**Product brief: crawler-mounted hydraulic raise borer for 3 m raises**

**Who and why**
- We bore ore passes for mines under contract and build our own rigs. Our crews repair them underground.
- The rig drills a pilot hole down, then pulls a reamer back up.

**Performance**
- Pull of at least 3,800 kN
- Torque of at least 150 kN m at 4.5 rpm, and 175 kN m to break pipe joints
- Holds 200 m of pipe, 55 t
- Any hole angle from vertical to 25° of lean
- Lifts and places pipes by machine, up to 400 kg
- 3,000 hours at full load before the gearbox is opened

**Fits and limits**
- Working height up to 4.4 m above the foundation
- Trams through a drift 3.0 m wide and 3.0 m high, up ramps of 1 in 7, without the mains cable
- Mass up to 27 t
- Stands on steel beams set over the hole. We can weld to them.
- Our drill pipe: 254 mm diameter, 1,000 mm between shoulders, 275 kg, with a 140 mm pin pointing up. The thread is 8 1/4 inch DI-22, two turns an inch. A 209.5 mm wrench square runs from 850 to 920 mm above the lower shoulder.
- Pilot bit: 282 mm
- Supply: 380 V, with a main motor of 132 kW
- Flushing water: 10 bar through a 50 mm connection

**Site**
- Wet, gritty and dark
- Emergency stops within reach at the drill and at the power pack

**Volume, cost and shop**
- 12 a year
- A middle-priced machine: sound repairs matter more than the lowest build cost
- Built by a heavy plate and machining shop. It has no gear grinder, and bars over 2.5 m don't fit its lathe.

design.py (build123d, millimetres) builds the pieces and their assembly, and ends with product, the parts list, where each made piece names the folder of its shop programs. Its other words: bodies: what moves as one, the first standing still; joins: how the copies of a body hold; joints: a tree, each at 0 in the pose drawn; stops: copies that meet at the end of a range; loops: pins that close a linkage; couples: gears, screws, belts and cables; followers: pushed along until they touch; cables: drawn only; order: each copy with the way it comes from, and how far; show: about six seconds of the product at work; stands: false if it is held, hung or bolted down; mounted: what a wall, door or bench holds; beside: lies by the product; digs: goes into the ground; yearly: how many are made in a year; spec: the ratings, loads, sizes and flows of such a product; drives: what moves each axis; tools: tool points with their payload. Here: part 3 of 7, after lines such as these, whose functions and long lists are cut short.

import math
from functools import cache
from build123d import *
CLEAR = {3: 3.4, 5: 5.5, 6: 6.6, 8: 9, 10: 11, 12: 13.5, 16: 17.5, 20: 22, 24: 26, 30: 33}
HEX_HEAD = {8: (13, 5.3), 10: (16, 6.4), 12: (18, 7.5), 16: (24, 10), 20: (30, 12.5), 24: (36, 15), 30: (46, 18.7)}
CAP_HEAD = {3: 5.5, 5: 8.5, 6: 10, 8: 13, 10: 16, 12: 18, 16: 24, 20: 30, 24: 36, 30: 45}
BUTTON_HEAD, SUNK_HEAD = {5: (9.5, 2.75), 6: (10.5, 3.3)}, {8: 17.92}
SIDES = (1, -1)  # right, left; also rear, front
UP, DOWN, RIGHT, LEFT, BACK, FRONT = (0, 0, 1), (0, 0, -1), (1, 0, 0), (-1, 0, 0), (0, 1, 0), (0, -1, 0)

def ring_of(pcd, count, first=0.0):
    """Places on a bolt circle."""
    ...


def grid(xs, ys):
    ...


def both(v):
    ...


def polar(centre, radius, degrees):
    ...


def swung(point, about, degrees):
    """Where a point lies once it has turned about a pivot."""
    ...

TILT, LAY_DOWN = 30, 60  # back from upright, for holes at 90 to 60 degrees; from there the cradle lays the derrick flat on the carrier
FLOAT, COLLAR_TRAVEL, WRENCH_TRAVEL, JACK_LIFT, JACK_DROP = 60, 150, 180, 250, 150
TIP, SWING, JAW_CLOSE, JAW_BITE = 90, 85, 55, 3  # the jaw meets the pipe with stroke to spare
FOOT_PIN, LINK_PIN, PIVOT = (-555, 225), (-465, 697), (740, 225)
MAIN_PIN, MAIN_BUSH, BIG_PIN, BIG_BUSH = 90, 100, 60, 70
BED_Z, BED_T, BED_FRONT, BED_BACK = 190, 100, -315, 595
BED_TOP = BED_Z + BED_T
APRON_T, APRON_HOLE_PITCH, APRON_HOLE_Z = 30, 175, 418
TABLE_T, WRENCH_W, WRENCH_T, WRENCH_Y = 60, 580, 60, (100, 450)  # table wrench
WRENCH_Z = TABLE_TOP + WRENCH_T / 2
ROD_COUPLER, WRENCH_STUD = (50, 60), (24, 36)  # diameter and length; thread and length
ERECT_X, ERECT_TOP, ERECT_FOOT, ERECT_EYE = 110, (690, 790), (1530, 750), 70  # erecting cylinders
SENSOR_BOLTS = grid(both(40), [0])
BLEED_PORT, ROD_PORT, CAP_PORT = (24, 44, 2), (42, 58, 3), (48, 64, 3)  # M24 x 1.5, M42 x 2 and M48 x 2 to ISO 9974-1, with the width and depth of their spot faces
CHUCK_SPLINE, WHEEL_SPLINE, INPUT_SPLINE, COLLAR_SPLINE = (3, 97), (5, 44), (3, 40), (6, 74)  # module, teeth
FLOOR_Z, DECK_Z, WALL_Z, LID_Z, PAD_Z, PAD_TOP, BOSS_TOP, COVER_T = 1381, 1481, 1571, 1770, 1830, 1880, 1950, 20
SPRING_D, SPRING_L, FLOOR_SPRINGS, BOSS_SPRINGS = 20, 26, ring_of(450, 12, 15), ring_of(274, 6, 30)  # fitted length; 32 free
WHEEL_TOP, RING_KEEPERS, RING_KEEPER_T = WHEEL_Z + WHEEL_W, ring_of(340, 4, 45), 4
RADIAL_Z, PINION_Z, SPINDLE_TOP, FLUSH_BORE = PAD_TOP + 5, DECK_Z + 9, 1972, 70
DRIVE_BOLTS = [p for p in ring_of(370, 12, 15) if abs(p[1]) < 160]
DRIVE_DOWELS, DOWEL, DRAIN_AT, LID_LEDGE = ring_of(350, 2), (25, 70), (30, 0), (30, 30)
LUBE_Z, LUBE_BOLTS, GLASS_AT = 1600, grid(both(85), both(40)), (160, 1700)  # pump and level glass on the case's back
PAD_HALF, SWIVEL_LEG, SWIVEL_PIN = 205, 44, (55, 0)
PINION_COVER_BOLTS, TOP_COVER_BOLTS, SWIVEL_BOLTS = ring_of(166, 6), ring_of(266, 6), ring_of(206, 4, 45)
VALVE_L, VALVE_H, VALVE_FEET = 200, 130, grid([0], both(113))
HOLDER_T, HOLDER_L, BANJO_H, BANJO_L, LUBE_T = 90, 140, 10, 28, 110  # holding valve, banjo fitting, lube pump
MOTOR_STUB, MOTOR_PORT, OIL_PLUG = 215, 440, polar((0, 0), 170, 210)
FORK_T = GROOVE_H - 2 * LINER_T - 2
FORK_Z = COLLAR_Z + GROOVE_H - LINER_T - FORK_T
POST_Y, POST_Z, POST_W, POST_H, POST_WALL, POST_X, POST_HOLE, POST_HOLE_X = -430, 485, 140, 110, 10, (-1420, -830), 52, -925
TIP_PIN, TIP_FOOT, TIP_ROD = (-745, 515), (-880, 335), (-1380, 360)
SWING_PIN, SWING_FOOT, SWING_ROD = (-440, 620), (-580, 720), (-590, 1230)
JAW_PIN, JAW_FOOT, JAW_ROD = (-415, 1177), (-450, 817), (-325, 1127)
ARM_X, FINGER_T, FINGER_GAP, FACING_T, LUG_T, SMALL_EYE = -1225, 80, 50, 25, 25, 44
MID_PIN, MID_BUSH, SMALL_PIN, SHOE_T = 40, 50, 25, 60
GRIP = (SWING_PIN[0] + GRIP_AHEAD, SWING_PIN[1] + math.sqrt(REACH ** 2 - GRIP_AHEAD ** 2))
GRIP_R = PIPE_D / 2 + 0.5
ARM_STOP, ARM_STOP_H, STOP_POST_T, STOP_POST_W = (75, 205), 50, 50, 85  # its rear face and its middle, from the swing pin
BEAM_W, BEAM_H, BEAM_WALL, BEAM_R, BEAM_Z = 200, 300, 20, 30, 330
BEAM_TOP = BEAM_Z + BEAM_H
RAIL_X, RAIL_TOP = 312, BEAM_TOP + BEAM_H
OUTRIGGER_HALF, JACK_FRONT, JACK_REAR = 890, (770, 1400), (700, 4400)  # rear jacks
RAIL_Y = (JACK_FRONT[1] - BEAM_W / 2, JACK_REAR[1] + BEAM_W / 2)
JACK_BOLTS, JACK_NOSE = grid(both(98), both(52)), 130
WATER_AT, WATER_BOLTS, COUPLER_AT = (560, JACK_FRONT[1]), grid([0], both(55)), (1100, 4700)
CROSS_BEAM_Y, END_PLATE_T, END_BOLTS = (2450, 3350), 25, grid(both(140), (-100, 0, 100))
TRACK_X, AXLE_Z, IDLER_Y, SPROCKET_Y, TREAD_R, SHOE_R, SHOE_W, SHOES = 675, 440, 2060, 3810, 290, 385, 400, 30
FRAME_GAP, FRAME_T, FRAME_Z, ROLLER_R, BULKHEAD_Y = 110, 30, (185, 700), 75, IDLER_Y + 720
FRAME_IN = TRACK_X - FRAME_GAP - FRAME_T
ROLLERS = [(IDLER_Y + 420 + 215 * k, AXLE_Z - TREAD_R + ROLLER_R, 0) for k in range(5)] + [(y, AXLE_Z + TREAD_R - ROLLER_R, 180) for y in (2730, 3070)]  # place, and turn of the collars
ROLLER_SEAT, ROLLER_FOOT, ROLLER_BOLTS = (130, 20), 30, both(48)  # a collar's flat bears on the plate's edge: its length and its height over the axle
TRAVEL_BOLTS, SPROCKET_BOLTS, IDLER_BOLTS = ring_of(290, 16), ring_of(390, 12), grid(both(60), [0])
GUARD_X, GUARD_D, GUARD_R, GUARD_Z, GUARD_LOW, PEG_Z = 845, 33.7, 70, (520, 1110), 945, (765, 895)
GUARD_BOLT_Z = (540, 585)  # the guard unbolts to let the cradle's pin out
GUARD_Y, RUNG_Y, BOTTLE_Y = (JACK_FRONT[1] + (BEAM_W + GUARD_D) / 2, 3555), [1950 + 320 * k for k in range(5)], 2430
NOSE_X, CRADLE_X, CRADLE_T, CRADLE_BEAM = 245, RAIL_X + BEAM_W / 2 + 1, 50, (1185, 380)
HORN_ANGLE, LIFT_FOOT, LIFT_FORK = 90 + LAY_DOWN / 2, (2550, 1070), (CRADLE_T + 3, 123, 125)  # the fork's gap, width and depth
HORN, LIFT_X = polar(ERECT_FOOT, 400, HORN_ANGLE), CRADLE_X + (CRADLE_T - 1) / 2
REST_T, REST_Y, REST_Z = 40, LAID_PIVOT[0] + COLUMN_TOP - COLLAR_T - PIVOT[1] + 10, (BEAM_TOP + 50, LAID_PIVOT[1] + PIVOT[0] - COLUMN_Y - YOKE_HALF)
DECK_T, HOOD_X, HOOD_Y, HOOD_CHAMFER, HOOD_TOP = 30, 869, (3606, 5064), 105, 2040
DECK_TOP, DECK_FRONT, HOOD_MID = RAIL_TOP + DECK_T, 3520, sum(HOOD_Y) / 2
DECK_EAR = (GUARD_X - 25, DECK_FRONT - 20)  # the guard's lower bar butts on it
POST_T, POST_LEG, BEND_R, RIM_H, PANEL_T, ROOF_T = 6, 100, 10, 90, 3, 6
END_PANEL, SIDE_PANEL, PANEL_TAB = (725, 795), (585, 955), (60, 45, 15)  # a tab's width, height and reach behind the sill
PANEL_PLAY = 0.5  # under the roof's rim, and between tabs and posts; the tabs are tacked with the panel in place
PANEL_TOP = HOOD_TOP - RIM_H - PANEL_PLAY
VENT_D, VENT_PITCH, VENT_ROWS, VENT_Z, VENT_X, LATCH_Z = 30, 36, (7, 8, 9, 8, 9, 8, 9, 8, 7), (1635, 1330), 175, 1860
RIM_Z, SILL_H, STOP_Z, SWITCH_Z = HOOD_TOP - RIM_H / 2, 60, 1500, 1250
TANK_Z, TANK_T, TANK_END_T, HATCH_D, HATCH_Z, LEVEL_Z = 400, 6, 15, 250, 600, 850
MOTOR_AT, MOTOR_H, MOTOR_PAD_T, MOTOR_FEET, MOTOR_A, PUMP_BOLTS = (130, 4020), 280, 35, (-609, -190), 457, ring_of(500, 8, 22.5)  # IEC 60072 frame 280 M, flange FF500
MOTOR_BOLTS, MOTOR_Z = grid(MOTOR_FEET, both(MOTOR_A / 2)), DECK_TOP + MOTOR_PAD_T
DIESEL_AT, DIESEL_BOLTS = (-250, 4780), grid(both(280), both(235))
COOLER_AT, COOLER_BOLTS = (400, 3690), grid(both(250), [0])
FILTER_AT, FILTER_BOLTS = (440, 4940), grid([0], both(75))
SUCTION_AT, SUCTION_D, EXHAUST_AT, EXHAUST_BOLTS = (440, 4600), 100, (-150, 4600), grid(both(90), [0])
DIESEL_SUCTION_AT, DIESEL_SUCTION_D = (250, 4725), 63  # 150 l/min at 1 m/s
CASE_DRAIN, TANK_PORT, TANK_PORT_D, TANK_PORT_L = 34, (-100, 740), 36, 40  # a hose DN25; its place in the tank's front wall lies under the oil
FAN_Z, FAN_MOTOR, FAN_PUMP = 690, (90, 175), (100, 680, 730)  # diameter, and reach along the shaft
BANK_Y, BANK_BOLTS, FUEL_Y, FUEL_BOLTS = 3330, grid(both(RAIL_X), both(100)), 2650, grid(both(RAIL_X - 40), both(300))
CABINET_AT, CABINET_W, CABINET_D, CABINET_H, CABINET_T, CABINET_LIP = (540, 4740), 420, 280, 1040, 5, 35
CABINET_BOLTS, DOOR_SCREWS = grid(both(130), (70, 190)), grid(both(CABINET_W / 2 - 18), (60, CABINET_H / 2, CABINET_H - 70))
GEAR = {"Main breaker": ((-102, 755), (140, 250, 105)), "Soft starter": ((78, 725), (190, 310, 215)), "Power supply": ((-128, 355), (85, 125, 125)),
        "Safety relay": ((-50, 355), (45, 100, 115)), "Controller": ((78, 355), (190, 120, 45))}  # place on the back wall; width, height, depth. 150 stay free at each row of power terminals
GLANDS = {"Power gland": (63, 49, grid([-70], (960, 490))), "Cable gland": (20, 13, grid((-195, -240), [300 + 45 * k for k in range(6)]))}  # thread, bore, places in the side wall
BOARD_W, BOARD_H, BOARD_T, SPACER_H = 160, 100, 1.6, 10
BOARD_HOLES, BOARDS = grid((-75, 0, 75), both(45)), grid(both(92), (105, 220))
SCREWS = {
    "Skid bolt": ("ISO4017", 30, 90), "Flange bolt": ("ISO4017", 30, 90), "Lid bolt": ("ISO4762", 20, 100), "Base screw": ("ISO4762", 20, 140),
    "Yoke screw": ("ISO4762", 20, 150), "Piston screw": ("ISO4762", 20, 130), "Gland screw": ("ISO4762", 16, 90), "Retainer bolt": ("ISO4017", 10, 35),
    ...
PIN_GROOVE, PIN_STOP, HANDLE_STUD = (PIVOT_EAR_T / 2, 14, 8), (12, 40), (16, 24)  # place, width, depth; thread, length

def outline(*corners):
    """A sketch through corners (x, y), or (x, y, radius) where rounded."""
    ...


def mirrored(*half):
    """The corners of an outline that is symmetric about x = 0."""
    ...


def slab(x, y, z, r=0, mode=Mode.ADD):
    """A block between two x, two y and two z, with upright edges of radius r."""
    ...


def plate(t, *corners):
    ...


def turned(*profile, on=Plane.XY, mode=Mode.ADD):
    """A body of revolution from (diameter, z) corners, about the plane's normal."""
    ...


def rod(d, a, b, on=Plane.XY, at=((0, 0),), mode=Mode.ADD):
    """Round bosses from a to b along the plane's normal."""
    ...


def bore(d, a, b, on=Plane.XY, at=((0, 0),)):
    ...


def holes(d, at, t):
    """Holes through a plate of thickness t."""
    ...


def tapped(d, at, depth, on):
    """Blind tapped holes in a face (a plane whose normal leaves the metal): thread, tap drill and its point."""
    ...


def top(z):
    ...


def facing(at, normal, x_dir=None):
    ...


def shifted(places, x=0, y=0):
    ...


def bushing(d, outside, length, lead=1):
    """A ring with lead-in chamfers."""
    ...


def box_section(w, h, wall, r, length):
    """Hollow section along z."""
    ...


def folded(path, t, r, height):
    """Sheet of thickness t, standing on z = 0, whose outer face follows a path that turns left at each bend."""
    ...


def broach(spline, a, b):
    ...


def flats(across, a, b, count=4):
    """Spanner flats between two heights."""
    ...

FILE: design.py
def hook(shank, outside, t):
    """The fixed jaw: a C round the pipe, open to the rear, on a shank."""
    gy, gz = GRIP
    plate(t, *shank, (gy - outside, gz - 100, 250), (gy - outside, gz + 70, 200), (gy - 110, gz + outside - 15, 120), (gy + 15, gz + 170, 8), (gy + 15, gz), (gy - 20, gz - 135))
    holes(2 * GRIP_R, [GRIP], t)
    holes(SMALL_PIN, [JAW_PIN], t)


def make_arm_finger():
    y, z = SWING_PIN
    with BuildPart() as part:
        hook([(y + 45, 900, 400), (y + 62, z - 62, 55), (y - 62, z - 62, 55), (y - 85, 1145, 120)], 225, FINGER_T)
        holes(MID_BUSH, [SWING_PIN], FINGER_T)
        holes(SMALL_PIN, [JAW_FOOT], FINGER_T)
    return part.part


def make_finger_facing():
    y = SWING_PIN[0]
    with BuildPart() as part:
        hook([(y + 42, 900), (y + 10, 850, 15), (y - 55, 880, 15), (y - 65, 1155, 120)], 210, FACING_T)
    return part.part


def make_jaw_rim():
    """Thickens the jaw's edge round the pipe's seat."""
    with BuildPart() as part:
        rod(2 * GRIP_R + 56, 0, 15, at=[GRIP])
        holes(2 * GRIP_R, [GRIP], 15)
        extrude(outline((GRIP[0] + 10, 1600), (GRIP[0] + 10, GRIP[1]), (GRIP[0] - 30, 1200), (0, 1200), (0, 1600)), 15, dir=UP, mode=Mode.SUBTRACT)
    return part.part


def make_arm_stop():
    with BuildPart() as part:
        plate(60, (0, -ARM_STOP_H / 2), (55, -ARM_STOP_H / 2, 24), (55, ARM_STOP_H / 2, 24), (0, ARM_STOP_H / 2))
    return part.part


def make_arm_hub():
    with BuildPart() as part:
        rod(90, 0, 2 * FINGER_GAP)
        bore(60, 0, 2 * FINGER_GAP)
    return part.part


BRIDGE_R = 185


def make_arm_bridge():
    with BuildPart() as part:
        rod(2 * BRIDGE_R, 0, 2 * FINGER_GAP, at=[GRIP])
        holes(2 * GRIP_R + 10, [GRIP], 2 * FINGER_GAP)
        extrude(outline(GRIP, *[polar(GRIP, 400, a) for a in (100, 160, 215)]), 2 * FINGER_GAP, dir=UP, mode=Mode.INTERSECT)
    return part.part


def make_arm_lug():
    y, z = SWING_ROD
    with BuildPart() as part:
        plate(LUG_T, polar(GRIP, BRIDGE_R - 5, 168), (y - 42, z + 5, 25), (y - 20, z - 42, 25), (y + 35, z - 32, 20), polar(GRIP, BRIDGE_R - 5, 210))
        holes(2 * BRIDGE_R, [GRIP], LUG_T)
        holes(SMALL_PIN, [SWING_ROD], LUG_T)
    return part.part


def opened(radius, degrees):
    """A place round the gripped pipe, carried along as the moving jaw opens."""
    return swung(polar(GRIP, radius, degrees), JAW_PIN, -JAW_CLOSE)


def make_jaw_plate():
    (y, z), (ry, rz) = JAW_PIN, JAW_ROD
    with BuildPart() as part:
        plate(LUG_T, (y - 35, z + 35, 30), (y - 35, z - 30, 25), (ry - 10, rz - 45, 40), (*opened(205, 315), 60), (*opened(180, 361), 10), opened(140, 361), opened(140, 335), opened(140, 310), opened(140, 285), (*opened(140, 260), 20))
        holes(SMALL_PIN, [JAW_PIN, JAW_ROD], LUG_T)
    return part.part


def jaw_face(t):
    face = GRIP_R / math.cos(math.radians(10))
    with BuildPart() as part:
        plate(t, opened(face, 338), opened(175, 338), opened(170, 358), opened(face, 358))
    return part.part


def make_jaw_pad():
    return jaw_face(SMALL_EYE + 2)


def make_jaw_shoe():
    return jaw_face(SHOE_T)


# ======== Carrier ========
def beam(length):
    """Hollow section along z, its width along x and its height along y."""
    box_section(BEAM_W, BEAM_H, BEAM_WALL, BEAM_R, length)


def beam_top(d, at):
    """Holes (across, along) through a beam's top wall."""
    bore(d, BEAM_H / 2 - BEAM_WALL, BEAM_H / 2, Plane(origin=(0, 0, 0), x_dir=RIGHT, z_dir=BACK), [(x, -z) for x, z in at])


def outrigger(jack_x, screws=()):
    jacks = [OUTRIGGER_HALF + x for x in both(jack_x)]
    with BuildPart() as part:
        beam(2 * OUTRIGGER_HALF)
        bore(JACK_NOSE + 0.5, -BEAM_H / 2, BEAM_H / 2, Plane.XZ, grid([0], jacks))
        beam_top(16, [(v, z + u) for z in jacks for u, v in JACK_BOLTS])
        if screws:
            beam_top(12, screws)
    return part.part


def make_front_outrigger():
    with BuildPart() as part:
        add(outrigger(JACK_FRONT[0], [(v, OUTRIGGER_HALF + WATER_AT[0]) for _, v in WATER_BOLTS]))
        bore(8, BEAM_W / 2 - BEAM_WALL, BEAM_W / 2, Plane.YZ, shifted(grid(GUARD_BOLT_Z, both(GUARD_X)), -BEAM_Z - BEAM_H / 2, OUTRIGGER_HALF))
    return part.part


def make_rear_outrigger():
    return outrigger(JACK_REAR[0])


def make_cross_beam():
    with BuildPart() as part:
        beam(2 * (FRAME_IN - END_PLATE_T))
    return part.part


def make_beam_end_plate():
    with BuildPart() as part:
        slab(both(-170), both(-BEAM_H / 2 - 15), (0, END_PLATE_T), 15)
        holes(CLEAR[20], END_BOLTS, END_PLATE_T)
    return part.part


def frame_rail(hand):
    start = RAIL_Y[0]
    with BuildPart() as part:
        beam(RAIL_Y[1] - start)
        bore(MAIN_PIN, -BEAM_W / 2, BEAM_W / 2, Plane.YZ, [(ERECT_FOOT[1] - BEAM_TOP - BEAM_H / 2, ERECT_FOOT[0] - start)])
        beam_top(12, [(hand * (RAIL_X - x), y0 + y - start) for y0, bolts in ((BANK_Y, BANK_BOLTS), (FUEL_Y, FUEL_BOLTS)) for x, y in bolts if x > 0])
    return part.part


def make_right_rail():
    return frame_rail(1)


def make_left_rail():
    return frame_rail(-1)


def make_cradle_beam():
    with BuildPart() as part:
        beam(2 * CRADLE_X)
    return part.part


def make_nose_plate():
    """Forks round the cradle's beam, and carries the derrick's pivot."""
    (y, z), (by, bz) = PIVOT, CRADLE_BEAM
    face, tip, low, high = by - BEAM_W / 2, by + BEAM_W / 2 - BEAM_R, bz - BEAM_H / 2, bz + BEAM_H / 2
    with BuildPart() as part:
        plate(CRADLE_T, (y - 68, z - 68, 62), (tip, low - 50, 10), (tip, low), (face, low), (face, high), (tip, high), (tip, high + 50, 10), (face - 25, high + 50, 100), (y - 68, z + 50, 55))
        holes(BIG_BUSH, [PIVOT], CRADLE_T)
    return part.part


def make_cradle_arm():
    """Reaches over the front outrigger to the beam; a lift cylinder pulls its horn."""
    (y, z), (by, bz), knee = ERECT_FOOT, CRADLE_BEAM, BEAM_TOP + 12
    front, back, low = by - BEAM_W / 2 - 20, RAIL_Y[0] - 8, bz - BEAM_H / 2 - 20
    with BuildPart() as part:
        plate(CRADLE_T, (front, low, 20), (back, low, 8), (back, knee, 15), (y + 110, knee, 100), (y + 110, z + 50, 100), *[(*polar(HORN, 85, HORN_ANGLE + a), 55) for a in (-45, 45)], (front, 700, 200))
        holes(MAIN_BUSH, [ERECT_FOOT], CRADLE_T)
        holes(BIG_PIN, [HORN], CRADLE_T)
    return part.part


def make_lift_lug():
    (y, z), foot = LIFT_FOOT, BEAM_TOP + 50
    with BuildPart() as part:
        plate(CRADLE_T, (y - 80, foot, 20), (y + 250, foot, 20), (y + 250, RAIL_TOP - 30, 40), (y + 45, z + 65, 55), (y - 65, z + 65, 55))
        holes(BIG_PIN, [LIFT_FOOT], CRADLE_T)
    return part.part


def make_derrick_rest():
    """The yoke's collar lies on it for tramming."""
    with BuildPart() as part:
        slab(both(-CRADLE_T / 2), both(-REST_T / 2), (0, REST_Z[1] - REST_Z[0]))
    return part.part


def track_plate(inner):
    (low, high), front = FRAME_Z, IDLER_Y - 150
    tail = [(3500, low, 200), (SPROCKET_Y + 200, AXLE_Z - 205, 170), (SPROCKET_Y + 200, AXLE_Z + 205, 170), (3560, high, 200)] if inner else [(SPROCKET_Y - 365, low, 20), (SPROCKET_Y - 365, high - 150, 50), (SPROCKET_Y - 480, high, 50)]
    with BuildPart() as part:
        plate(FRAME_T, (front, AXLE_Z - 110, 20), (front + 340, low, 100), *tail, (front + 340, high, 100), (front, AXLE_Z + 110, 20))
        slab((front - 50, IDLER_Y + 160), (AXLE_Z - 41, AXLE_Z + 41), (0, FRAME_T), 10, Mode.SUBTRACT)  # the idler slides here
        for y, z, turn in ROLLERS:
            seat = Plane(Pos(y, z) * Rot(0, 0, turn) * facing((0, ROLLER_SEAT[1], FRAME_T / 2), FRONT).location)
            with BuildSketch(seat):
                Rectangle(ROLLER_SEAT[0] + 2, FRAME_T)
            extrude(amount=ROLLER_R, mode=Mode.SUBTRACT)
            tapped(12, grid(ROLLER_BOLTS, [0]), 30, seat)
        if inner:
            holes(20, [p for y in CROSS_BEAM_Y for p in shifted(END_BOLTS, y, BEAM_Z + BEAM_H / 2)], FRAME_T)
            holes(240.2, [(SPROCKET_Y, AXLE_Z)], FRAME_T)
            holes(CLEAR[16], shifted(TRAVEL_BOLTS, SPROCKET_Y, AXLE_Z), FRAME_T)
        else:
            holes(110, [(BULKHEAD_Y + 130, AXLE_Z)], FRAME_T)  # reaches the grease valve
    return part.part


def make_inner_track_plate():
    return track_plate(True)


def make_outer_track_plate():
    return track_plate(False)


def make_track_cover():
    with BuildPart() as part:
        slab(both(-FRAME_GAP), (IDLER_Y + 360, SPROCKET_Y - 380), (0, 20))
    return part.part


def make_bulkhead():
    with BuildPart() as part:
        slab(both(-FRAME_GAP), (-110, 100), (0, 20))
        holes(CLEAR[20], IDLER_BOLTS, 20)
    return part.part


GUARD_PATH = [(0, y, z) for y, z in ((GUARD_Y[0], GUARD_Z[0]), (GUARD_Y[0], GUARD_Z[1]), (GUARD_Y[1], GUARD_Z[1]), (GUARD_Y[1], RAIL_TOP))]


def make_guard_rail():
    """Hose guard along the track, in the plane x = 0."""
    front, high = GUARD_Y[0], GUARD_Z[1]
    with BuildPart() as part:
        with BuildLine() as path:
            FilletPolyline(*GUARD_PATH, radius=GUARD_R)
        with BuildSketch(Plane(GUARD_PATH[0])):
            Circle(GUARD_D / 2)
            Circle(GUARD_D / 2 - 3, mode=Mode.SUBTRACT)
        sweep(path=path.line)
        bore(16.2, high - GUARD_D, high, at=grid([0], RUNG_Y))
        bore(25.2, 0, GUARD_D, facing((0, front, GUARD_LOW), BACK))
        bore(16.2, -GUARD_D, GUARD_D, Plane.YZ, grid([front], PEG_Z))
        bore(CLEAR[8], -GUARD_D, GUARD_D, Plane.XZ.offset(-front), grid([0], GUARD_BOLT_Z))
    return part.part


def make_guard_bar():
    start = GUARD_Y[0] + 5
    with BuildPart() as part:
        rod(25, 0, DECK_EAR[1] - start)
        bore(16.2, -13, 13, Plane.XZ, [(0, y - start) for y in RUNG_Y])
    return part.part


def make_guard_rung():
    with BuildPart() as part:
        rod(16, 0, GUARD_Z[1] - GUARD_LOW + 5)
    return part.part


def make_bottle_plate():
    with BuildPart() as part:
        slab(both(-40), (GUARD_LOW - 20, 1330), (0, 6), 10)
        holes(6, BOTTLE_SCREWS, 6)
    return part.part


BOTTLE_SCREWS = grid([0], (1000, 1040))


# ======== Power pack ========
def hood_plan(out):
    """Corners of the hood, counter-clockwise from front right, this far outside the posts."""
    x, front, back, c = HOOD_X + out, HOOD_Y[0] - out, HOOD_Y[1] + out, HOOD_CHAMFER + out * (2 - math.sqrt(2))
    return mirrored((x - c, front), (x, front + c), (x, back - c), (x - c, back))


def make_deck():
    t = DECK_T
    with BuildPart() as part:
        plate(t, *mirrored((DECK_EAR[0], DECK_FRONT, 8), (*DECK_EAR, 8), (HOOD_X + POST_T, DECK_EAR[1], 15), (HOOD_X + POST_T, HOOD_Y[1] + POST_T, 15)))
        for x in both(JACK_REAR[0]):
            slab((x - 125, x + 125), (JACK_REAR[1] - 95, JACK_REAR[1] + 95), (0, t), 15, Mode.SUBTRACT)
        tapped(12, shifted(DIESEL_BOLTS, *DIESEL_AT), 20, top(t))
        tapped(12, shifted(COOLER_BOLTS, *COOLER_AT) + shifted(FILTER_BOLTS, *FILTER_AT) + [(CABINET_AT[0] + v, CABINET_AT[1] + u) for u, v in CABINET_BOLTS], 19, top(t))
        holes(100, [FILTER_AT], t)
        holes(SUCTION_D + 10, [SUCTION_AT], t)
        holes(DIESEL_SUCTION_D + 10, [DIESEL_SUCTION_AT], t)
        holes(34, grid(both(GUARD_X), [GUARD_Y[1]]), t)  # the guard rails stand in these, and drain below
    return part.part


def make_motor_pad():
    with BuildPart() as part:
        slab(both(-55), both(-285), (0, MOTOR_PAD_T), 10)
        holes(20, grid([0], both(MOTOR_A / 2)), MOTOR_PAD_T)
    return part.part


TANK_Y = (RAIL_Y[1], HOOD_Y[1])
TANK_MID, TANK_PATH = sum(TANK_Y) / 2, [(TANK_Y[0] + TANK_T, TANK_Z), (TANK_Y[1], TANK_Z), (TANK_Y[1], RAIL_TOP)]


def make_tank_shell():
    """Oil tank of 500 litres under the deck."""
    with BuildPart() as part:
        folded(TANK_PATH, TANK_T, BEND_R, 2 * (HOOD_X - TANK_END_T))
    return part.part


def make_tank_front():
    with BuildPart() as part:
        slab(both(TANK_END_T - HOOD_X), (TANK_Z - 5, RAIL_TOP), (0, TANK_T))
        holes(TANK_PORT_D + 0.5, [TANK_PORT], TANK_T)
    return part.part


def make_tank_baffle():
    """Leads the oil from the return filter to the tank's far end and back to the suction pipe."""
    with BuildPart() as part:
        slab((-400, HOOD_X - 50), (TANK_Z + TANK_T, LEVEL_Z + 30), (0, TANK_T))
    return part.part


def make_tank_end():
    front, back = TANK_Y
    with BuildPart() as part:
        plate(TANK_END_T, (front, RAIL_TOP), (front, TANK_Z - 5, 10), (back + 5, TANK_Z - 5, 10), (back + 5, RAIL_TOP))
        holes(16, [(front + 100, TANK_Z + 30)], TANK_END_T)  # drain
        holes(24, [(back - 100, LEVEL_Z)], TANK_END_T)
        holes(HATCH_D, [(TANK_MID, HATCH_Z)], TANK_END_T)
    return part.part


POST_H_ALL = HOOD_TOP - DECK_TOP - 10
END_PANEL_X, SIDE_PANEL_Y = END_PANEL[0] / 2 + 5, SIDE_PANEL[0] / 2 + 5
END_SILL_Z, SIDE_SILL_Z, MULLION_HALF = PANEL_TOP - END_PANEL[1], PANEL_TOP - SIDE_PANEL[1], 55
ROOF_SCREW_X, ROOF_SCREW_Y = 700, 560
HOOD_HALF = HOOD_MID - HOOD_Y[0]
STOP_SEAT, SWITCH_SEAT = (Plane((HOOD_CHAMFER / 2 - HOOD_X, HOOD_CHAMFER / 2 - HOOD_HALF, z - DECK_TOP), z_dir=(-1, -1, 0)) for z in (STOP_Z, SWITCH_Z))
END_TABS, SIDE_TABS = ([s * u for s in SIDES for u in (MULLION_HALF + PANEL_PLAY + PANEL_TAB[0] / 2, half - HOOD_CHAMFER - POST_LEG - PANEL_PLAY - PANEL_TAB[0] / 2)] for half in (HOOD_X, HOOD_HALF))


def post_path(hand):
    """Seen from above about the hood's middle: hand 1 stands front right and rear left."""
    x, y, c = HOOD_X, -HOOD_HALF, HOOD_CHAMFER
    return [(hand * u, v) for u, v in ((x - c - POST_LEG, y), (x - c, y), (x, y + c), (x, y + c + POST_LEG))][::hand]


def corner_post(hand):
    x, y = HOOD_X, -HOOD_HALF
    flank_of = lambda d, places: bore(d, *sorted((hand * (x - POST_T), hand * x)), Plane.YZ, places)
    with BuildPart() as part:
        folded(post_path(hand), POST_T, BEND_R, POST_H_ALL)
        bore(6, -y - POST_T, -y, Plane.XZ, [(hand * ROOF_SCREW_X, RIM_Z - DECK_TOP)])
        flank_of(6, [(-ROOF_SCREW_Y, RIM_Z - DECK_TOP)])
        if hand < 0:
            for on in (STOP_SEAT, SWITCH_SEAT):
                bore(22.5, -POST_T, 0, on)
            flank_of(13, [(HOOD_MID - CABINET_AT[1] - u, z + 6) for u, z in DOOR_SCREWS if u > 0])  # a driver reaches the cabinet's screws
    return part.part


def make_right_post():
    return corner_post(1)


def make_left_post():
    return corner_post(-1)


def mid_post():
    with BuildPart() as part:
        slab(both(-MULLION_HALF), (0, POST_H_ALL), (0, POST_T))
    return part.part


def make_end_mullion():
    return mid_post()


def make_side_mullion():
    return mid_post()


def sill(half, h):
    """A panel stands on its top edge, y = 0."""
    with BuildPart() as part:
        slab(both(-half), (-h, 0), (0, POST_T))
    return part.part


def make_sill():
    return sill(END_PANEL_X + END_PANEL[0] / 2, SILL_H)


def make_side_sill():
    return sill(SIDE_PANEL_Y + SIDE_PANEL[0] / 2, SIDE_SILL_Z - DECK_TOP)


def make_panel_tab():
    w, h, reach = PANEL_TAB
    with BuildPart() as part:
        plate(POST_T, *mirrored((w / 2 - 6, -reach, 3), (w / 2, 0), (w / 2, h - reach, 3)))
    return part.part


def vent(x, y):
    """One cluster of the honeycomb."""
    rise = VENT_PITCH * math.sqrt(3) / 2
    return [(x + VENT_PITCH * (k - (n - 1) / 2), y + rise * (row - len(VENT_ROWS) // 2)) for row, n in enumerate(VENT_ROWS) for k in range(n)]


END_LATCH_X, SIDE_LATCH_X, LATCH_CUT = both(215), both(180), (34, 42)


def panel(size, vents, latches):
    """Lifts out: two tabs hook behind the sill, and two latches close behind the roof's rim. Its top edge lies on y = 0."""
    w, h = size
    with BuildPart() as part:
        slab(both(-w / 2), (-h, 0), (0, PANEL_T), 6)
        holes(VENT_D, [p for x in vents for z in VENT_Z for p in vent(x, z - PANEL_TOP)], PANEL_T)
        for x in latches:
            slab((x - LATCH_CUT[0], x + LATCH_CUT[0]), [LATCH_Z - PANEL_TOP + v for v in both(-LATCH_CUT[1])], (0, PANEL_T), 3, Mode.SUBTRACT)
    return part.part


def make_end_panel():
    return panel(END_PANEL, both(VENT_X), END_LATCH_X)


def make_side_panel():
    return panel(SIDE_PANEL, [0], SIDE_LATCH_X)


RIM_PATH = [(0, -HOOD_HALF - POST_T), *shifted(hood_plan(POST_T)[:4], y=-HOOD_MID), (0, HOOD_HALF + POST_T)]


def make_roof_rim():
    """Half of the roof's skirt, about the hood's middle."""
    with BuildPart() as part:
        folded(RIM_PATH, POST_T, BEND_R + POST_T, RIM_H)
        bore(CLEAR[6], -HOOD_HALF - POST_T, HOOD_HALF + POST_T, Plane.XZ, [(ROOF_SCREW_X, RIM_H / 2)])
        bore(CLEAR[6], HOOD_X, HOOD_X + POST_T, Plane.YZ, grid(both(ROOF_SCREW_Y), [RIM_H / 2]))
    return part.part


def make_roof_plate():
    with BuildPart() as part:
        plate(ROOF_T, *[(*c, 20) for c in hood_plan(3)])
        holes(90, [EXHAUST_AT], ROOF_T)
        holes(6, shifted(EXHAUST_BOLTS, *EXHAUST_AT), ROOF_T)
    return part.part


def gear_screws(name):
    (x, z), (w, h, _) = GEAR[name]
    return [(x, z + v) for v in both(h / 2 + 9)]


GEAR_SCREWS = [p for name in GEAR for p in gear_screws(name)]
CABINET_PATH = mirrored((CABINET_W / 2 - CABINET_LIP, -CABINET_D), (CABINET_W / 2, -CABINET_D), (CABINET_W / 2, 0))
SPACERS = [p for at in BOARDS for p in shifted(BOARD_HOLES, *at)]


def make_cabinet_shell():
    """Its back lies on y = 0, and it opens toward -y."""
    w, d = CABINET_W / 2, CABINET_D
    with BuildPart() as part:
        folded(CABINET_PATH, CABINET_T, CABINET_T, CABINET_H)
        bore(5, 0, CABINET_T, Plane.XZ, GEAR_SCREWS)
        bore(3, 0, CABINET_T, Plane.XZ, SPACERS)
        bore(5, d - CABINET_T, d, Plane.XZ, DOOR_SCREWS)
        for size, _, places in GLANDS.values():
            bore(size + 0.5, -w, CABINET_T - w, Plane.YZ, places)
    return part.part


def cabinet_end(floor):
    with BuildPart() as part:
        slab(both(-CABINET_W / 2 - 4), (-CABINET_D, 4), (0, 6), 5)
        if floor:
            holes(CLEAR[12], [(u, -v) for u, v in CABINET_BOLTS], 6)
    return part.part


def make_cabinet_floor():
    return cabinet_end(True)


def make_cabinet_top():
    return cabinet_end(False)


def make_cabinet_door():
    with BuildPart() as part:
        slab(both(-CABINET_W / 2), (-4, CABINET_H + 4), (0, CABINET_T), 5)
        holes(CLEAR[5], DOOR_SCREWS, CABINET_T)
    return part.part


def make_valve_board():
    """Eight solenoid drivers on the CAN bus."""
    with BuildPart() as part:
        slab(both(-BOARD_W / 2), both(-BOARD_H / 2), (0, BOARD_T))
        holes(3.2, BOARD_HOLES, BOARD_T)
    return part.part


# ======== Bought parts ========
def hexagon(across, a, b):
    extrude(Pos(0, 0, a) * outline(*ring_of(across / math.cos(math.radians(30)), 6)), b - a, dir=UP)

@cache
def make_screw(name):
    standard, d, length = SCREWS[name]
    with BuildPart() as part:
        rod(d, -length, 0)
        if standard == "ISO4017":
            hexagon(HEX_HEAD[d][0], 0, HEX_HEAD[d][1])
        elif standard == "ISO10642":
            turned((0, 0), (SUNK_HEAD[d], 0), (0, -SUNK_HEAD[d] / 2))
            extrude(outline(*ring_of(0.72 * d, 6)), 0.4 * d, dir=DOWN, mode=Mode.SUBTRACT)
        else:
            across, high = (CAP_HEAD[d], d) if standard == "ISO4762" else BUTTON_HEAD[d]
            turned((0, 0), (across, 0), (across, high * (0.9 if standard == "ISO4762" else 0.3)), (across * (0.88 if standard == "ISO4762" else 0.6), high), (0, high))
            extrude(Pos(0, 0, high / 2) * outline(*ring_of(0.55 * across, 6)), high, dir=UP, mode=Mode.SUBTRACT)
    return part.part


def make_set_screw(d, length):
    with BuildPart() as part:
        rod(d, -length, 0)
    return part.part


def dowel(d, length):
    with BuildPart() as part:
        turned((0, 0), (d - 2, 0), (d, 3), (d, length - 3), (d - 2, length), (0, length))
    return part.part


def make_pin_handle():
    d, length = HANDLE_STUD
    with BuildPart() as part:
        rod(d, -length, 0)
        rod(d + 8, 0, 55)
        rod(20, -55, 55, Plane.YZ, [(0, 55)])
    return part.part


def make_port_plug():
    """M24 x 1.5 to DIN 908."""
    with BuildPart() as part:
        rod(24, -16, 0)
        rod(42, 0, 7)
        extrude(outline(*ring_of(16, 6)), 7, dir=UP, mode=Mode.SUBTRACT)
    return part.part


def stud_elbow(d, high, long):
    """Adjustable stud elbow with a 24 degree cone, ISO 8434-1; its leg points along +x."""
    leg = Plane((0, 0, high), x_dir=BACK, z_dir=RIGHT)
    with BuildPart() as part:
        rod(d, -16, high)
        hexagon(d + 8, 0, 12)
        slab(both(-d / 2 - 1), both(-d / 2 - 1), (high - d / 2 - 1, high + d / 2 + 1), 4)
        rod(d, 0, long, leg)
        rod(d + 8, long - 16, long, leg)
        bore(d - 10, -16, high + 3)
        bore(d - 12, 0, long, leg)
    return part.part


def make_drain_plug():
    with BuildPart() as part:
        rod(16, -12, 0)
        hexagon(22, 0, 8)
    return part.part


def banjo(d):
    """Its leg points along +x."""
    with BuildPart() as part:
        rod(d, -12, 0)
        rod(d + 10, 0, 2 * BANJO_H - 2)
        hexagon(d + 5, 2 * BANJO_H - 2, 2 * BANJO_H + 4)
        rod(d, 0, BANJO_L, Plane.YZ, [(0, BANJO_H)])
    return part.part


def make_level_glass():
    with BuildPart() as part:
        rod(24, -12, 0)
        hexagon(30, 0, 9)
        bore(20, 7, 9)
    return part.part


def make_lube_pump():
    """Motor, gear pump and filter on a foot plate."""
    with BuildPart() as part:
        slab(both(-100), both(-52), (0, 6), 8)
        slab((-70, 10), both(-30), (6, LUBE_T), 6)
        rod(84, 10, 70, Plane.YZ, [(0, 52)])
        rod(60, -130, -30, Plane.XZ, [(-30, 70)])
        holes(CLEAR[8], LUBE_BOLTS, 6)
    return part.part


def make_tank_hatch():
    """Its middle bolt draws a bar against the inside of the wall."""
    with BuildPart() as part:
        turned((0, -TANK_END_T), (HATCH_D - 0.2, -TANK_END_T), (HATCH_D - 0.2, 0), (HATCH_D + 40, 0), (HATCH_D + 40, 6), (HATCH_D - 30, 16), (0, 16))
        hexagon(24, 16, 26)
    return part.part


def make_grease_nipple():
    with BuildPart() as part:
        rod(10, -10, 0)
        hexagon(11, 0, 5)
        rod(6.5, 5, 13)
    return part.part


def make_breather():
    with BuildPart() as part:
        rod(24, -16, 0)
        hexagon(30, 0, 25)
        rod(48, 25, 65)
    return part.part


def make_filler():
    with BuildPart() as part:
        rod(24, -16, 0)
        hexagon(30, 0, 15)
        rod(28, 15, 115)
        rod(44, 115, 145)
    return part.part


def make_speed_pickup():
    with BuildPart() as part:
        rod(12, WHEEL_TOP + 2 - PAD_Z, 20)
        hexagon(17, 0, 6)
    return part.part


def seal(d, outside, width):
    with BuildPart() as part:
        rod(outside, 0, width)
        bore(d, 0, width)
    return part.part


def o_ring(d, cord):
    with BuildPart() as part:
        Torus((d + cord) / 2, cord / 2)
    return part.part


def radial_ring(size, outer):
    """A cylindrical roller bearing's outer ring, or its inner ring with the rollers."""
    d, outside, w = size
    step = (outside - d) / 10
    with BuildPart() as part:
        if outer:
            race, lip, gap = outside - 2.5 * step, outside - 4 * step, 0.2 * w - 0.1
            turned((lip, 0), (outside - 3, 0), (outside, 1.5), (outside, w - 1.5), (outside - 3, w), (lip, w), (lip, w - gap), (race, w - gap), (race, gap), (lip, gap))
        else:
            turned((d, 1.5), (d + 3, 0), (d + 3 * step, 0), (d + 3 * step, 0.2 * w), (outside - 2.5 * step - 0.1, 0.2 * w), (outside - 2.5 * step - 0.1, 0.8 * w), (d + 3 * step, 0.8 * w), (d + 3 * step, w), (d + 3, w), (d, w - 1.5))
    return part.part


def floating_ring(size, outer):
    """An NU bearing's outer ring with the rollers, or its plain inner ring, which is free along the axis."""
    d, outside, w = size
    race, lip = d + (outside - d) / 4, outside - 0.4 * (outside - d)
    with BuildPart() as part:
        if outer:
            turned((lip, 0), (outside - 3, 0), (outside, 1.5), (outside, w - 1.5), (outside - 3, w), (lip, w), (lip, 0.8 * w), (race + 0.1, 0.8 * w), (race + 0.1, 0.2 * w), (lip, 0.2 * w))
        else:
            bushing(d, race, w, 1.5)
    return part.part


def thrust_ring(size, outer):
    """A spherical roller thrust bearing's housing washer (below), or its shaft washer with the rollers."""
    d, outside, h = size
    washer, inside = round(d + 0.69 * (outside - d)), round(d + 0.42 * (outside - d))
    with BuildPart() as part:
        if outer:
            turned((inside, 0), (outside - 6, 0), (outside, 3), (outside, 0.55 * h), (outside - 20, 0.55 * h), (inside, 0.15 * h))
        else:
            turned((d, 0.35 * h), (inside, 0.15 * h + 0.05), (outside - 20, 0.55 * h + 0.05), (washer, 0.8 * h), (washer, h), (d + 6, h), (d, h - 3))
    return part.part


def make_bearing_spring():
    """Flat wire with ground ends, at its fitted length."""
    wide, thick, pitch = 4, 3.2, SPRING_L / 6
    r = (SPRING_D - wide - 0.5) / 2
    with BuildPart() as part:
        with BuildLine() as coil:
            Helix(pitch, SPRING_L + pitch, r, (0, 0, -pitch / 2))
        with BuildSketch(Plane.XZ):
            with Locations((r, -pitch / 2)):
                Rectangle(wide, thick)
        sweep(path=coil.line, is_frenet=True)
        rod(SPRING_D, 0, SPRING_L, mode=Mode.INTERSECT)
    return part.part


def make_drive_case():
    """Axial piston motor on a planetary reducer; its ports face +y."""
    with BuildPart() as part:
        turned((150.1, -10), (169.9, -10), (169.9, 0), (410, 0), (410, 25), (290, 25), (290, 105), (380, 130), (380, 176), (376, 178), (380, 180), (380, 309), (376, 311), (380, 313), (380, 335), (370, 342),
               (0, 342), (0, 120.1), (150.1, 120.1))
        slab(both(-210), (-250, -166), (0, 25), mode=Mode.SUBTRACT)
        holes(CLEAR[16], DRIVE_BOLTS, 25)
        holes(DOWEL[0] + 0.05, DRIVE_DOWELS, 25)
        extrude(Pos(0, 0, 342) * outline(*mirrored((70, -150, 20), (150, -70, 20), (150, 100, 20), (110, 150, 20))), 178, dir=UP)
        slab((20, 160), (-160, -85), (342, 420), 10, Mode.SUBTRACT)
        slab((-160, -45), (-160, -110), (342, 520), 10, Mode.SUBTRACT)
        slab(both(-110), (140, 190), (365, 500), 10)
        rod(18, 340, 356, at=[p for turn in both(7) for p in ring_of(344, 6, turn) if p[1] < 100])  # the cover's screws, in pairs
        rod(34, 104, 128, at=[OIL_PLUG])
        rod(20, 97, 104, at=[OIL_PLUG])
        slab(both(-40), (-166, -138), (25, 43))  # rib on the flange
        rod(52, 190, MOTOR_STUB, facing((0, 0, MOTOR_PORT), BACK), grid(both(55), [0]))
        bore(33, MOTOR_STUB - 20, MOTOR_STUB, facing((0, 0, MOTOR_PORT), BACK), grid(both(55), [0]))
    return part.part


def make_drive_output():
    with BuildPart() as part:
        rod(150, -10, 120)
        broach(INPUT_SPLINE, -10, 70.3)
    return part.part


def make_flushing_swivel():
    """Its housing holds the packing, and stands on four legs: what leaks runs off in the open, clear of the gearbox's seal."""
    inlet = facing((0, 0, 100), LEFT)
    with BuildPart() as part:
        rod(30, 0, 30, at=SWIVEL_BOLTS)
        slab(both(-88), both(-88), (30, SWIVEL_LEG), 15)
        rod(130, SWIVEL_LEG, 150)
        rod(70, 0, 120, inlet)
        bore(FLUSH_BORE - 0.3, 30, 70.1)
        bore(50, 70, 125)
        bore(50, 0, 120, inlet)
        holes(CLEAR[10], SWIVEL_BOLTS, SWIVEL_LEG)
    return part.part


def make_swivel_stem():
    """The swivel's hard wash pipe, with a slinger. A pin turns it with the spindle, so its O-ring doesn't rub."""
    d, seat = FLUSH_BORE - 0.4, SPINDLE_TOP - BOSS_TOP - COVER_T
    with BuildPart() as part:
        turned((50, -70), (d - 3, -70), (d, -66), (d, -52.5), (64.4, -52.5), (64.4, -47.5), (d, -47.5), (d, seat), (170, seat), (170, 6), (d, 10), (d, 70), (50, 70))
        rod(12, seat - 14, seat, at=[SWIVEL_PIN])
    return part.part


def make_work_lamp():
    with BuildPart() as part:
        slab(both(-22), (-55, 15), (0, 5))
        slab(both(-12), (-50, -25), (5, 40))
        turned((0, -25), (60, -25), (86, 0), (86, 40), (72, 40), (72, 35), (0, 35), on=facing((0, -45, 75), FRONT))
        holes(CLEAR[8], [(0, 0)], 5)
    return part.part


def make_feed_manifold():
    """The pipes to its barrel leave the top, and the hoses to the valve bank the rear face."""
    with BuildPart() as part:
        slab(both(-38), both(-VALVE_L / 2), (0, VALVE_H), 4)
        slab(both(-20), both(-VALVE_L / 2 - 25), (0, 12), 8)
        rod(48, -44, 44, Plane.YZ, grid((-55, 10), [80]))
        holes(CLEAR[10], VALVE_FEET, 12)
    return part.part


def make_holding_valve():
    """A hollow bolt holds it on the barrel's own port, so no hose bears the load. Its cartridge lies along y, on the +x side of the bolt."""
    d, face, _ = CAP_PORT
    with BuildPart() as part:
        rod(d, -16, 0)
        rod(face - 2, 0, 6)
        slab((-45, HOLDER_L), both(-60), (6, HOLDER_T), 4)
        hexagon(d + 8, HOLDER_T, HOLDER_T + 12)
        rod(42, -95, 95, Plane.XZ, [(85, HOLDER_T / 2)])
    return part.part


def sensor(w, h):
    with BuildPart() as part:
        slab(both(-52), both(-w / 2), (0, 5), 5)
        slab(both(-30), both(-w / 2), (5, h), 6)
        holes(CLEAR[6], SENSOR_BOLTS, 5)
    return part.part


def make_stop_box():
    with BuildPart() as part:
        add(sensor(68, 55))
        turned((0, 55), (30, 55), (30, 69), (44, 73), (44, 81), (30, 87), (0, 87))
    return part.part


def make_pipe_sensor():
    """Looks over the table plate and through the table wrench's slot; it stays under the head at the stroke's end."""
    with BuildPart() as part:
        add(sensor(60, 110))
        rod(30, 0, 38, facing((0, 0, WRENCH_Z - BED_TOP), BACK))
    return part.part


def make_spray_head():
    with BuildPart() as part:
        add(sensor(60, 160))
        rod(24, 0, 55, facing((0, 0, APRON_HOLE_Z - BED_TOP), BACK))
    return part.part


def make_water_manifold():
    with BuildPart() as part:
        slab(both(-40), both(-72), (0, 8), 8)
        slab(both(-68), both(-36), (0, 110), 10)
        rod(66, 0, 85, facing((0, 0, 70), RIGHT))
        for x in both(35):
            slab((x - 8, x + 8), (-130, -36), (85, 93))
        holes(CLEAR[12], WATER_BOLTS, 8)
    return part.part


def make_mains_coupler():
    with BuildPart() as part:
        turned((0, 0), (80, 0), (120, 70), (120, 170), (140, 170), (140, 210), (120, 210), (120, 300), (0, 300))
    return part.part


# Double-acting cylinders: bore, outside, rod, pin, foot eye's width, rod eye's width, neck; length as it stands, travel in and out
def ram(sizes, foot, head, about, degrees):
    length = math.dist(foot, head)
    change = math.dist(foot, swung(head, about, degrees)) - length
    return (*sizes, length, max(-change, 0), max(change, 0))


ERECT_RAM = ram((160, 190, 80, BIG_PIN, 138, ERECT_EYE, 90), ERECT_FOOT, ERECT_TOP, PIVOT, -TILT)
LIFT_RAM = ram((100, 120, 50, BIG_PIN, LIFT_FORK[1], LIFT_FORK[1], 165), LIFT_FOOT, HORN, ERECT_FOOT, -LAY_DOWN)
TIP_RAM = ram((80, 92, 40, SMALL_PIN, POST_W + 2, SMALL_EYE, 45), TIP_FOOT, TIP_ROD, TIP_PIN, -TIP)
SWING_RAM = ram((80, 92, 40, SMALL_PIN, SMALL_EYE, SMALL_EYE, 62), SWING_FOOT, SWING_ROD, SWING_PIN, -SWING)
JAW_RAM = ram((63, 76, 32, SMALL_PIN, 2 * FINGER_GAP - 2, SMALL_EYE, 90), JAW_FOOT, JAW_ROD, JAW_PIN, JAW_CLOSE + JAW_BITE)
PISTON_L, RAM_END = 35, 15


def fork(z, way, length):
    """Turns the eye at z into a fork, whose shank runs up or down."""
    gap, wide, deep = LIFT_FORK
    slab(both(-wide / 2), both(-45), sorted((z, z + way * length)))
    slab(both(-gap / 2), both(-deep), sorted((z - way * deep, z + way * deep)), mode=Mode.SUBTRACT)


def ram_barrel(spec, valve=0, foot_pin=0, forked=False, piped=False):
    """Foot eye on the x axis; a lock valve sits on the +y or -y side."""
    inside, outside, shaft, d, wide, _, neck, length, inward, outward = spec
    end, d = length - inward - neck, foot_pin or d
    with BuildPart() as part:
        rod(1.9 * d, -wide / 2, wide / 2, Plane.YZ)
        rod(min(wide, outside) - 4, 0, neck)
        rod(outside, neck, end)
        if forked:
            fork(0, 1, neck)
        if valve:
            block = facing((0, valve * (outside / 2 + 60), neck + 110), (0, valve, 0))
            slab(both(-42), sorted((valve * (outside / 2 - 10), valve * (outside / 2 + 60))), (neck + 30, neck + 190), 5)
            bore(14, -6, 0, block, grid(both(27), both(62)))  # its screws
            rod(24, 0, 8, block, grid([0], both(25)))  # its cartridges
        if piped:  # from the valve to the rod's end
            rod(14, neck + 190, end - 30, at=[(0, valve * (outside / 2 + 16))])
            rod(22, outside / 2 - 4, outside / 2 + 27, facing((0, 0, end - 30), (0, valve, 0)))
        bore(inside, end - RAM_END - PISTON_L - inward - outward, end - RAM_END)
        bore(shaft + 0.1, end - RAM_END, end)
        bore(d, -wide / 2, wide / 2, Plane.YZ)
    return part.part


def ram_rod(spec, forked=False):
    inside, _, shaft, d, _, wide, neck, length, inward, outward = spec
    piston = length - inward - neck - RAM_END - outward
    with BuildPart() as part:
        rod(inside - 0.1, piston - PISTON_L, piston)
        rod(shaft, piston, length - 1.3 * d * (shaft > wide))
        rod(min(shaft, wide - 2), piston, length)
        rod(1.9 * d, -wide / 2, wide / 2, Plane.YZ, [(0, length)])
        if forked:
            fork(length, -1, neck - 5)
        bore(d, -wide / 2, wide / 2, Plane.YZ, [(0, length)])
    return part.part


def flanged_barrel(inside, outside, shaft, stroke, flange, bolts, bolt, front):
    """Flange on z = 0, barrel along +z; the rod leaves by the flange (front) or by the far end."""
    end = stroke + PISTON_L + 2 * RAM_END + 20
    with BuildPart() as part:
        slab(both(-flange[0] / 2), both(-flange[1] / 2), (0, 15), 6)
        rod(outside, 0, end)
        bore(inside, RAM_END + 10, RAM_END + 10 + stroke + PISTON_L)
        bore(shaft + 0.1, *((0, RAM_END + 10) if front else (end - RAM_END - 10, end)))
        holes(CLEAR[bolt], bolts, 15)
    return part.part


WRENCH_ROD_END = WRENCH_Y[1] + ROD_COUPLER[1] - BED_BACK


def make_wrench_rod():
    piston, shoulder = RAM_END + 10 + WRENCH_TRAVEL, WRENCH_ROD_END
    with BuildPart() as part:
        rod(49.9, piston, piston + PISTON_L)
        rod(32, shoulder, piston)
        rod(WRENCH_STUD[0], shoulder - WRENCH_STUD[1], shoulder)
    return part.part


def make_rod_coupler():
    """Its stud floats and swivels, so that the table wrench leans on its guides and not on the rod."""
    (d, length), (stud, reach) = ROD_COUPLER, WRENCH_STUD
    with BuildPart() as part:
        rod(d, 0, length)
        flats(d - 4, 0, 15, 2)
        rod(stud, -reach, 0)
        bore(stud, length - reach - 1, length)
    return part.part


SHIFTER_END = FLOOR_Z - FORK_Z - FORK_T


def make_shifter_rod():
    with BuildPart() as part:
        rod(35.9, RAM_END + 10, RAM_END + 10 + PISTON_L)
        rod(24, RAM_END + 10, SHIFTER_END)
        bore(12, SHIFTER_END - 26, SHIFTER_END)
    return part.part


JACK_TOP, JACK_PISTON = 610, 40


def make_jack_barrel():
    with BuildPart() as part:
        slab(both(-116), both(-85), (0, 20), 10)
        turned((0, -BEAM_H), (JACK_NOSE, -BEAM_H), (JACK_NOSE, 0), (170, 0), (170, JACK_TOP - 10), (160, JACK_TOP), (0, JACK_TOP))
        slab((-116, -75), both(-30), (110, 210), 4)  # lock valve, and its pipe to the top
        rod(14, 210, JACK_TOP - 30, at=[(-102, 0)])
        rod(22, 80, 114, facing((0, 0, JACK_TOP - 30), LEFT))
        bore(100, JACK_PISTON, JACK_PISTON + PISTON_L + JACK_LIFT + JACK_DROP)
        bore(63.1, -BEAM_H, JACK_PISTON)
        holes(CLEAR[16], JACK_BOLTS, 20)
    return part.part


def make_jack_rod():
    piston = JACK_PISTON + JACK_DROP
    with BuildPart() as part:
        turned((0, -BEAM_TOP), (128, -BEAM_TOP), (128, 22 - BEAM_TOP), (63, 50 - BEAM_TOP), (63, piston), (99.9, piston), (99.9, piston + PISTON_L), (0, piston + PISTON_L))
    return part.part


def make_track_chain():
    """Two link rails and triple-grouser shoes; x from the idler to the sprocket, z across."""
    run, r = SPROCKET_Y - IDLER_Y, SHOE_R
    with BuildPart() as part:
        with BuildSketch(Plane.XY.offset(45), Plane.XY.offset(-85)):
            with Locations((run / 2, 0)):
                SlotCenterToCenter(run, 2 * r + 4)
                SlotCenterToCenter(run, 2 * TREAD_R, mode=Mode.SUBTRACT)
        extrude(amount=40)
        path = Wire([Edge.make_line((0, r), (run, r)), Edge.make_three_point_arc((run, r), (run + r, 0), (run, -r)), Edge.make_line((run, -r), (0, -r)), Edge.make_three_point_arc((0, -r), (-r, 0), (0, r))])
        half = path.length / SHOES / 2 - 6
        grousers = [c for u in (-68, 0, 68) for c in ((u + 11, 13), (u + 6, 35), (u - 6, 35), (u - 11, 13))[::-1]]
        shoe = Solid.extrude(Face(Wire.make_polygon([(x, y, -SHOE_W / 2) for x, y in [(half, 0), (-half, 0), (-half, 13), *grousers, (half, 13)]])), (0, 0, SHOE_W))
        for k in range(SHOES):
            at, along = path @ (k / SHOES), path % (k / SHOES)
            out = at - Vector(min(max(at.X, 0), run), 0)
            add(Plane(at, x_dir=along, z_dir=along.cross(out)) * shoe)
    return part.part


def make_track_roller():
    """The flats of its two end collars face +y."""
    half, (length, seat) = [(70, FRAME_GAP), (70, 101), (176, 101), (176, 88), (2 * ROLLER_R, 86), (2 * ROLLER_R, 40), (110, 25)], ROLLER_SEAT
    collar = outline(*mirrored((20, -35, 15), (32, seat - ROLLER_FOOT), (length / 2, seat - ROLLER_FOOT), (length / 2, seat, 3)))
    with BuildPart() as part:
        turned((0, FRAME_GAP), *half, *[(d, -z) for d, z in reversed(half)], (0, -FRAME_GAP))
        for s in SIDES:
            extrude(Pos(0, 0, s * FRAME_GAP) * collar, FRAME_T, dir=(0, 0, s))
        bore(CLEAR[12], -seat, ROLLER_FOOT - seat, Plane.XZ, grid(ROLLER_BOLTS, both(FRAME_GAP + FRAME_T / 2)))
    return part.part


def make_idler_wheel():
    half = [(70.1, 86), (160, 86), (200, 25), (500, 25), (530, 85), (2 * TREAD_R, 85), (2 * TREAD_R, 42), (2 * TREAD_R + 50, 38)]
    with BuildPart() as part:
        turned(*half, *[(d, -z) for d, z in reversed(half)])
    return part.part


def make_idler_yoke():
    """Axle, slide blocks, yoke, recoil spring and grease cylinder; x toward the sprocket."""
    end = BULKHEAD_Y - IDLER_Y
    with BuildPart() as part:
        rod(70, -100, 100)
        for s in SIDES:
            slab((-80, 380), both(-50), sorted((s * 86.3, s * 109)))
            slab(both(-80), both(-40.5), sorted((s * 109, s * (FRAME_GAP + FRAME_T))))
        slab((340, 380), both(-50), both(-100))
        rod(90, 380, end, Plane.YZ)
        for k in range(6):
            rod(170, 385 + 50 * k, 420 + 50 * k, Plane.YZ)
        slab((end - 35, end), both(-85), both(-100))
        bore(20, end - 35, end, Plane.YZ, [(v, u) for u, v in IDLER_BOLTS])
    return part.part


def make_travel_motor():
    """The fixed half of the final drive; z = 0 on the track plate's outer face."""
    with BuildPart() as part:
        turned((0, -150), (210, -150), (210, -50), (240, -50), (240, 0), (330, 0), (330, 28), (220, 28), (220, 200), (0, 200))
        holes(16, TRAVEL_BOLTS, 28)
    return part.part


SPROCKET_AT = FRAME_GAP - 25


def make_travel_hub():
    with BuildPart() as part:
        turned((220.1, 28.2), (340, 28.2), (340, SPROCKET_AT - 30), (430, SPROCKET_AT - 30), (430, SPROCKET_AT), (340, SPROCKET_AT), (340, 270), (300, 290), (0, 290), (0, 200.2), (220.1, 200.2))
        bore(16, SPROCKET_AT - 30, SPROCKET_AT, at=SPROCKET_BOLTS)
    return part.part


def make_sprocket():
    count = 21
    with BuildPart() as part:
        plate(50, *[polar((0, 0), r, 360 * (k + f) / count) for k in range(count) for r, f in ((305, -0.32), (355, -0.08), (355, 0.08), (305, 0.32))])
        turned((540, -50), (2 * TREAD_R, -50), (2 * TREAD_R, 100), (540, 100))
        holes(340.2, [(0, 0)], 50)
        holes(CLEAR[16], SPROCKET_BOLTS, 50)
    return part.part


def make_main_motor():
    """Foot and flange; flange face on x = 0, feet on z = 0."""
    axis = Plane((0, 0, MOTOR_H), x_dir=BACK, z_dir=RIGHT)
    with BuildPart() as part:
        turned((0, 0), (550, 0), (550, -25), (400, -25), (470, -90), (470, -760), (530, -760), (530, -920), (450, -960), (0, -960), on=axis)
        for k in range(12):  # cooling ribs
            add(axis * Rot(0, 0, 15 * k + 7.5) * Pos(-265, -5, -750) * Solid.make_box(530, 10, 650))
        for x in MOTOR_FEET:
            slab((x - 50, x + 50), both(-275), (0, 30))
            slab((x - 40, x + 40), both(-200), (30, 200))
        slab((-480, -180), both(-130), (MOTOR_H + 200, MOTOR_H + 400), 20)
        holes(24, MOTOR_BOLTS, 30)
        bore(16, -25, 0, axis, PUMP_BOLTS)
    return part.part


def make_pump_set():
    """Bell housing, coupling, closed-circuit rotation pump with its charge pump and flushing valve, load-sensing feed pump and fan pump, along z."""
    with BuildPart() as part:
        turned((0, 0), (550, 0), (550, 22), (420, 22), (300, 150), (0, 150))
        slab(both(-135), both(-140), (150, 450), 40)
        slab(both(-70), (130, 210), (200, 400), 10)
        slab(both(-130), both(-135), (450, FAN_PUMP[1]), 40)
        rod(*FAN_PUMP)
        holes(CLEAR[16], PUMP_BOLTS, 22)
    return part.part
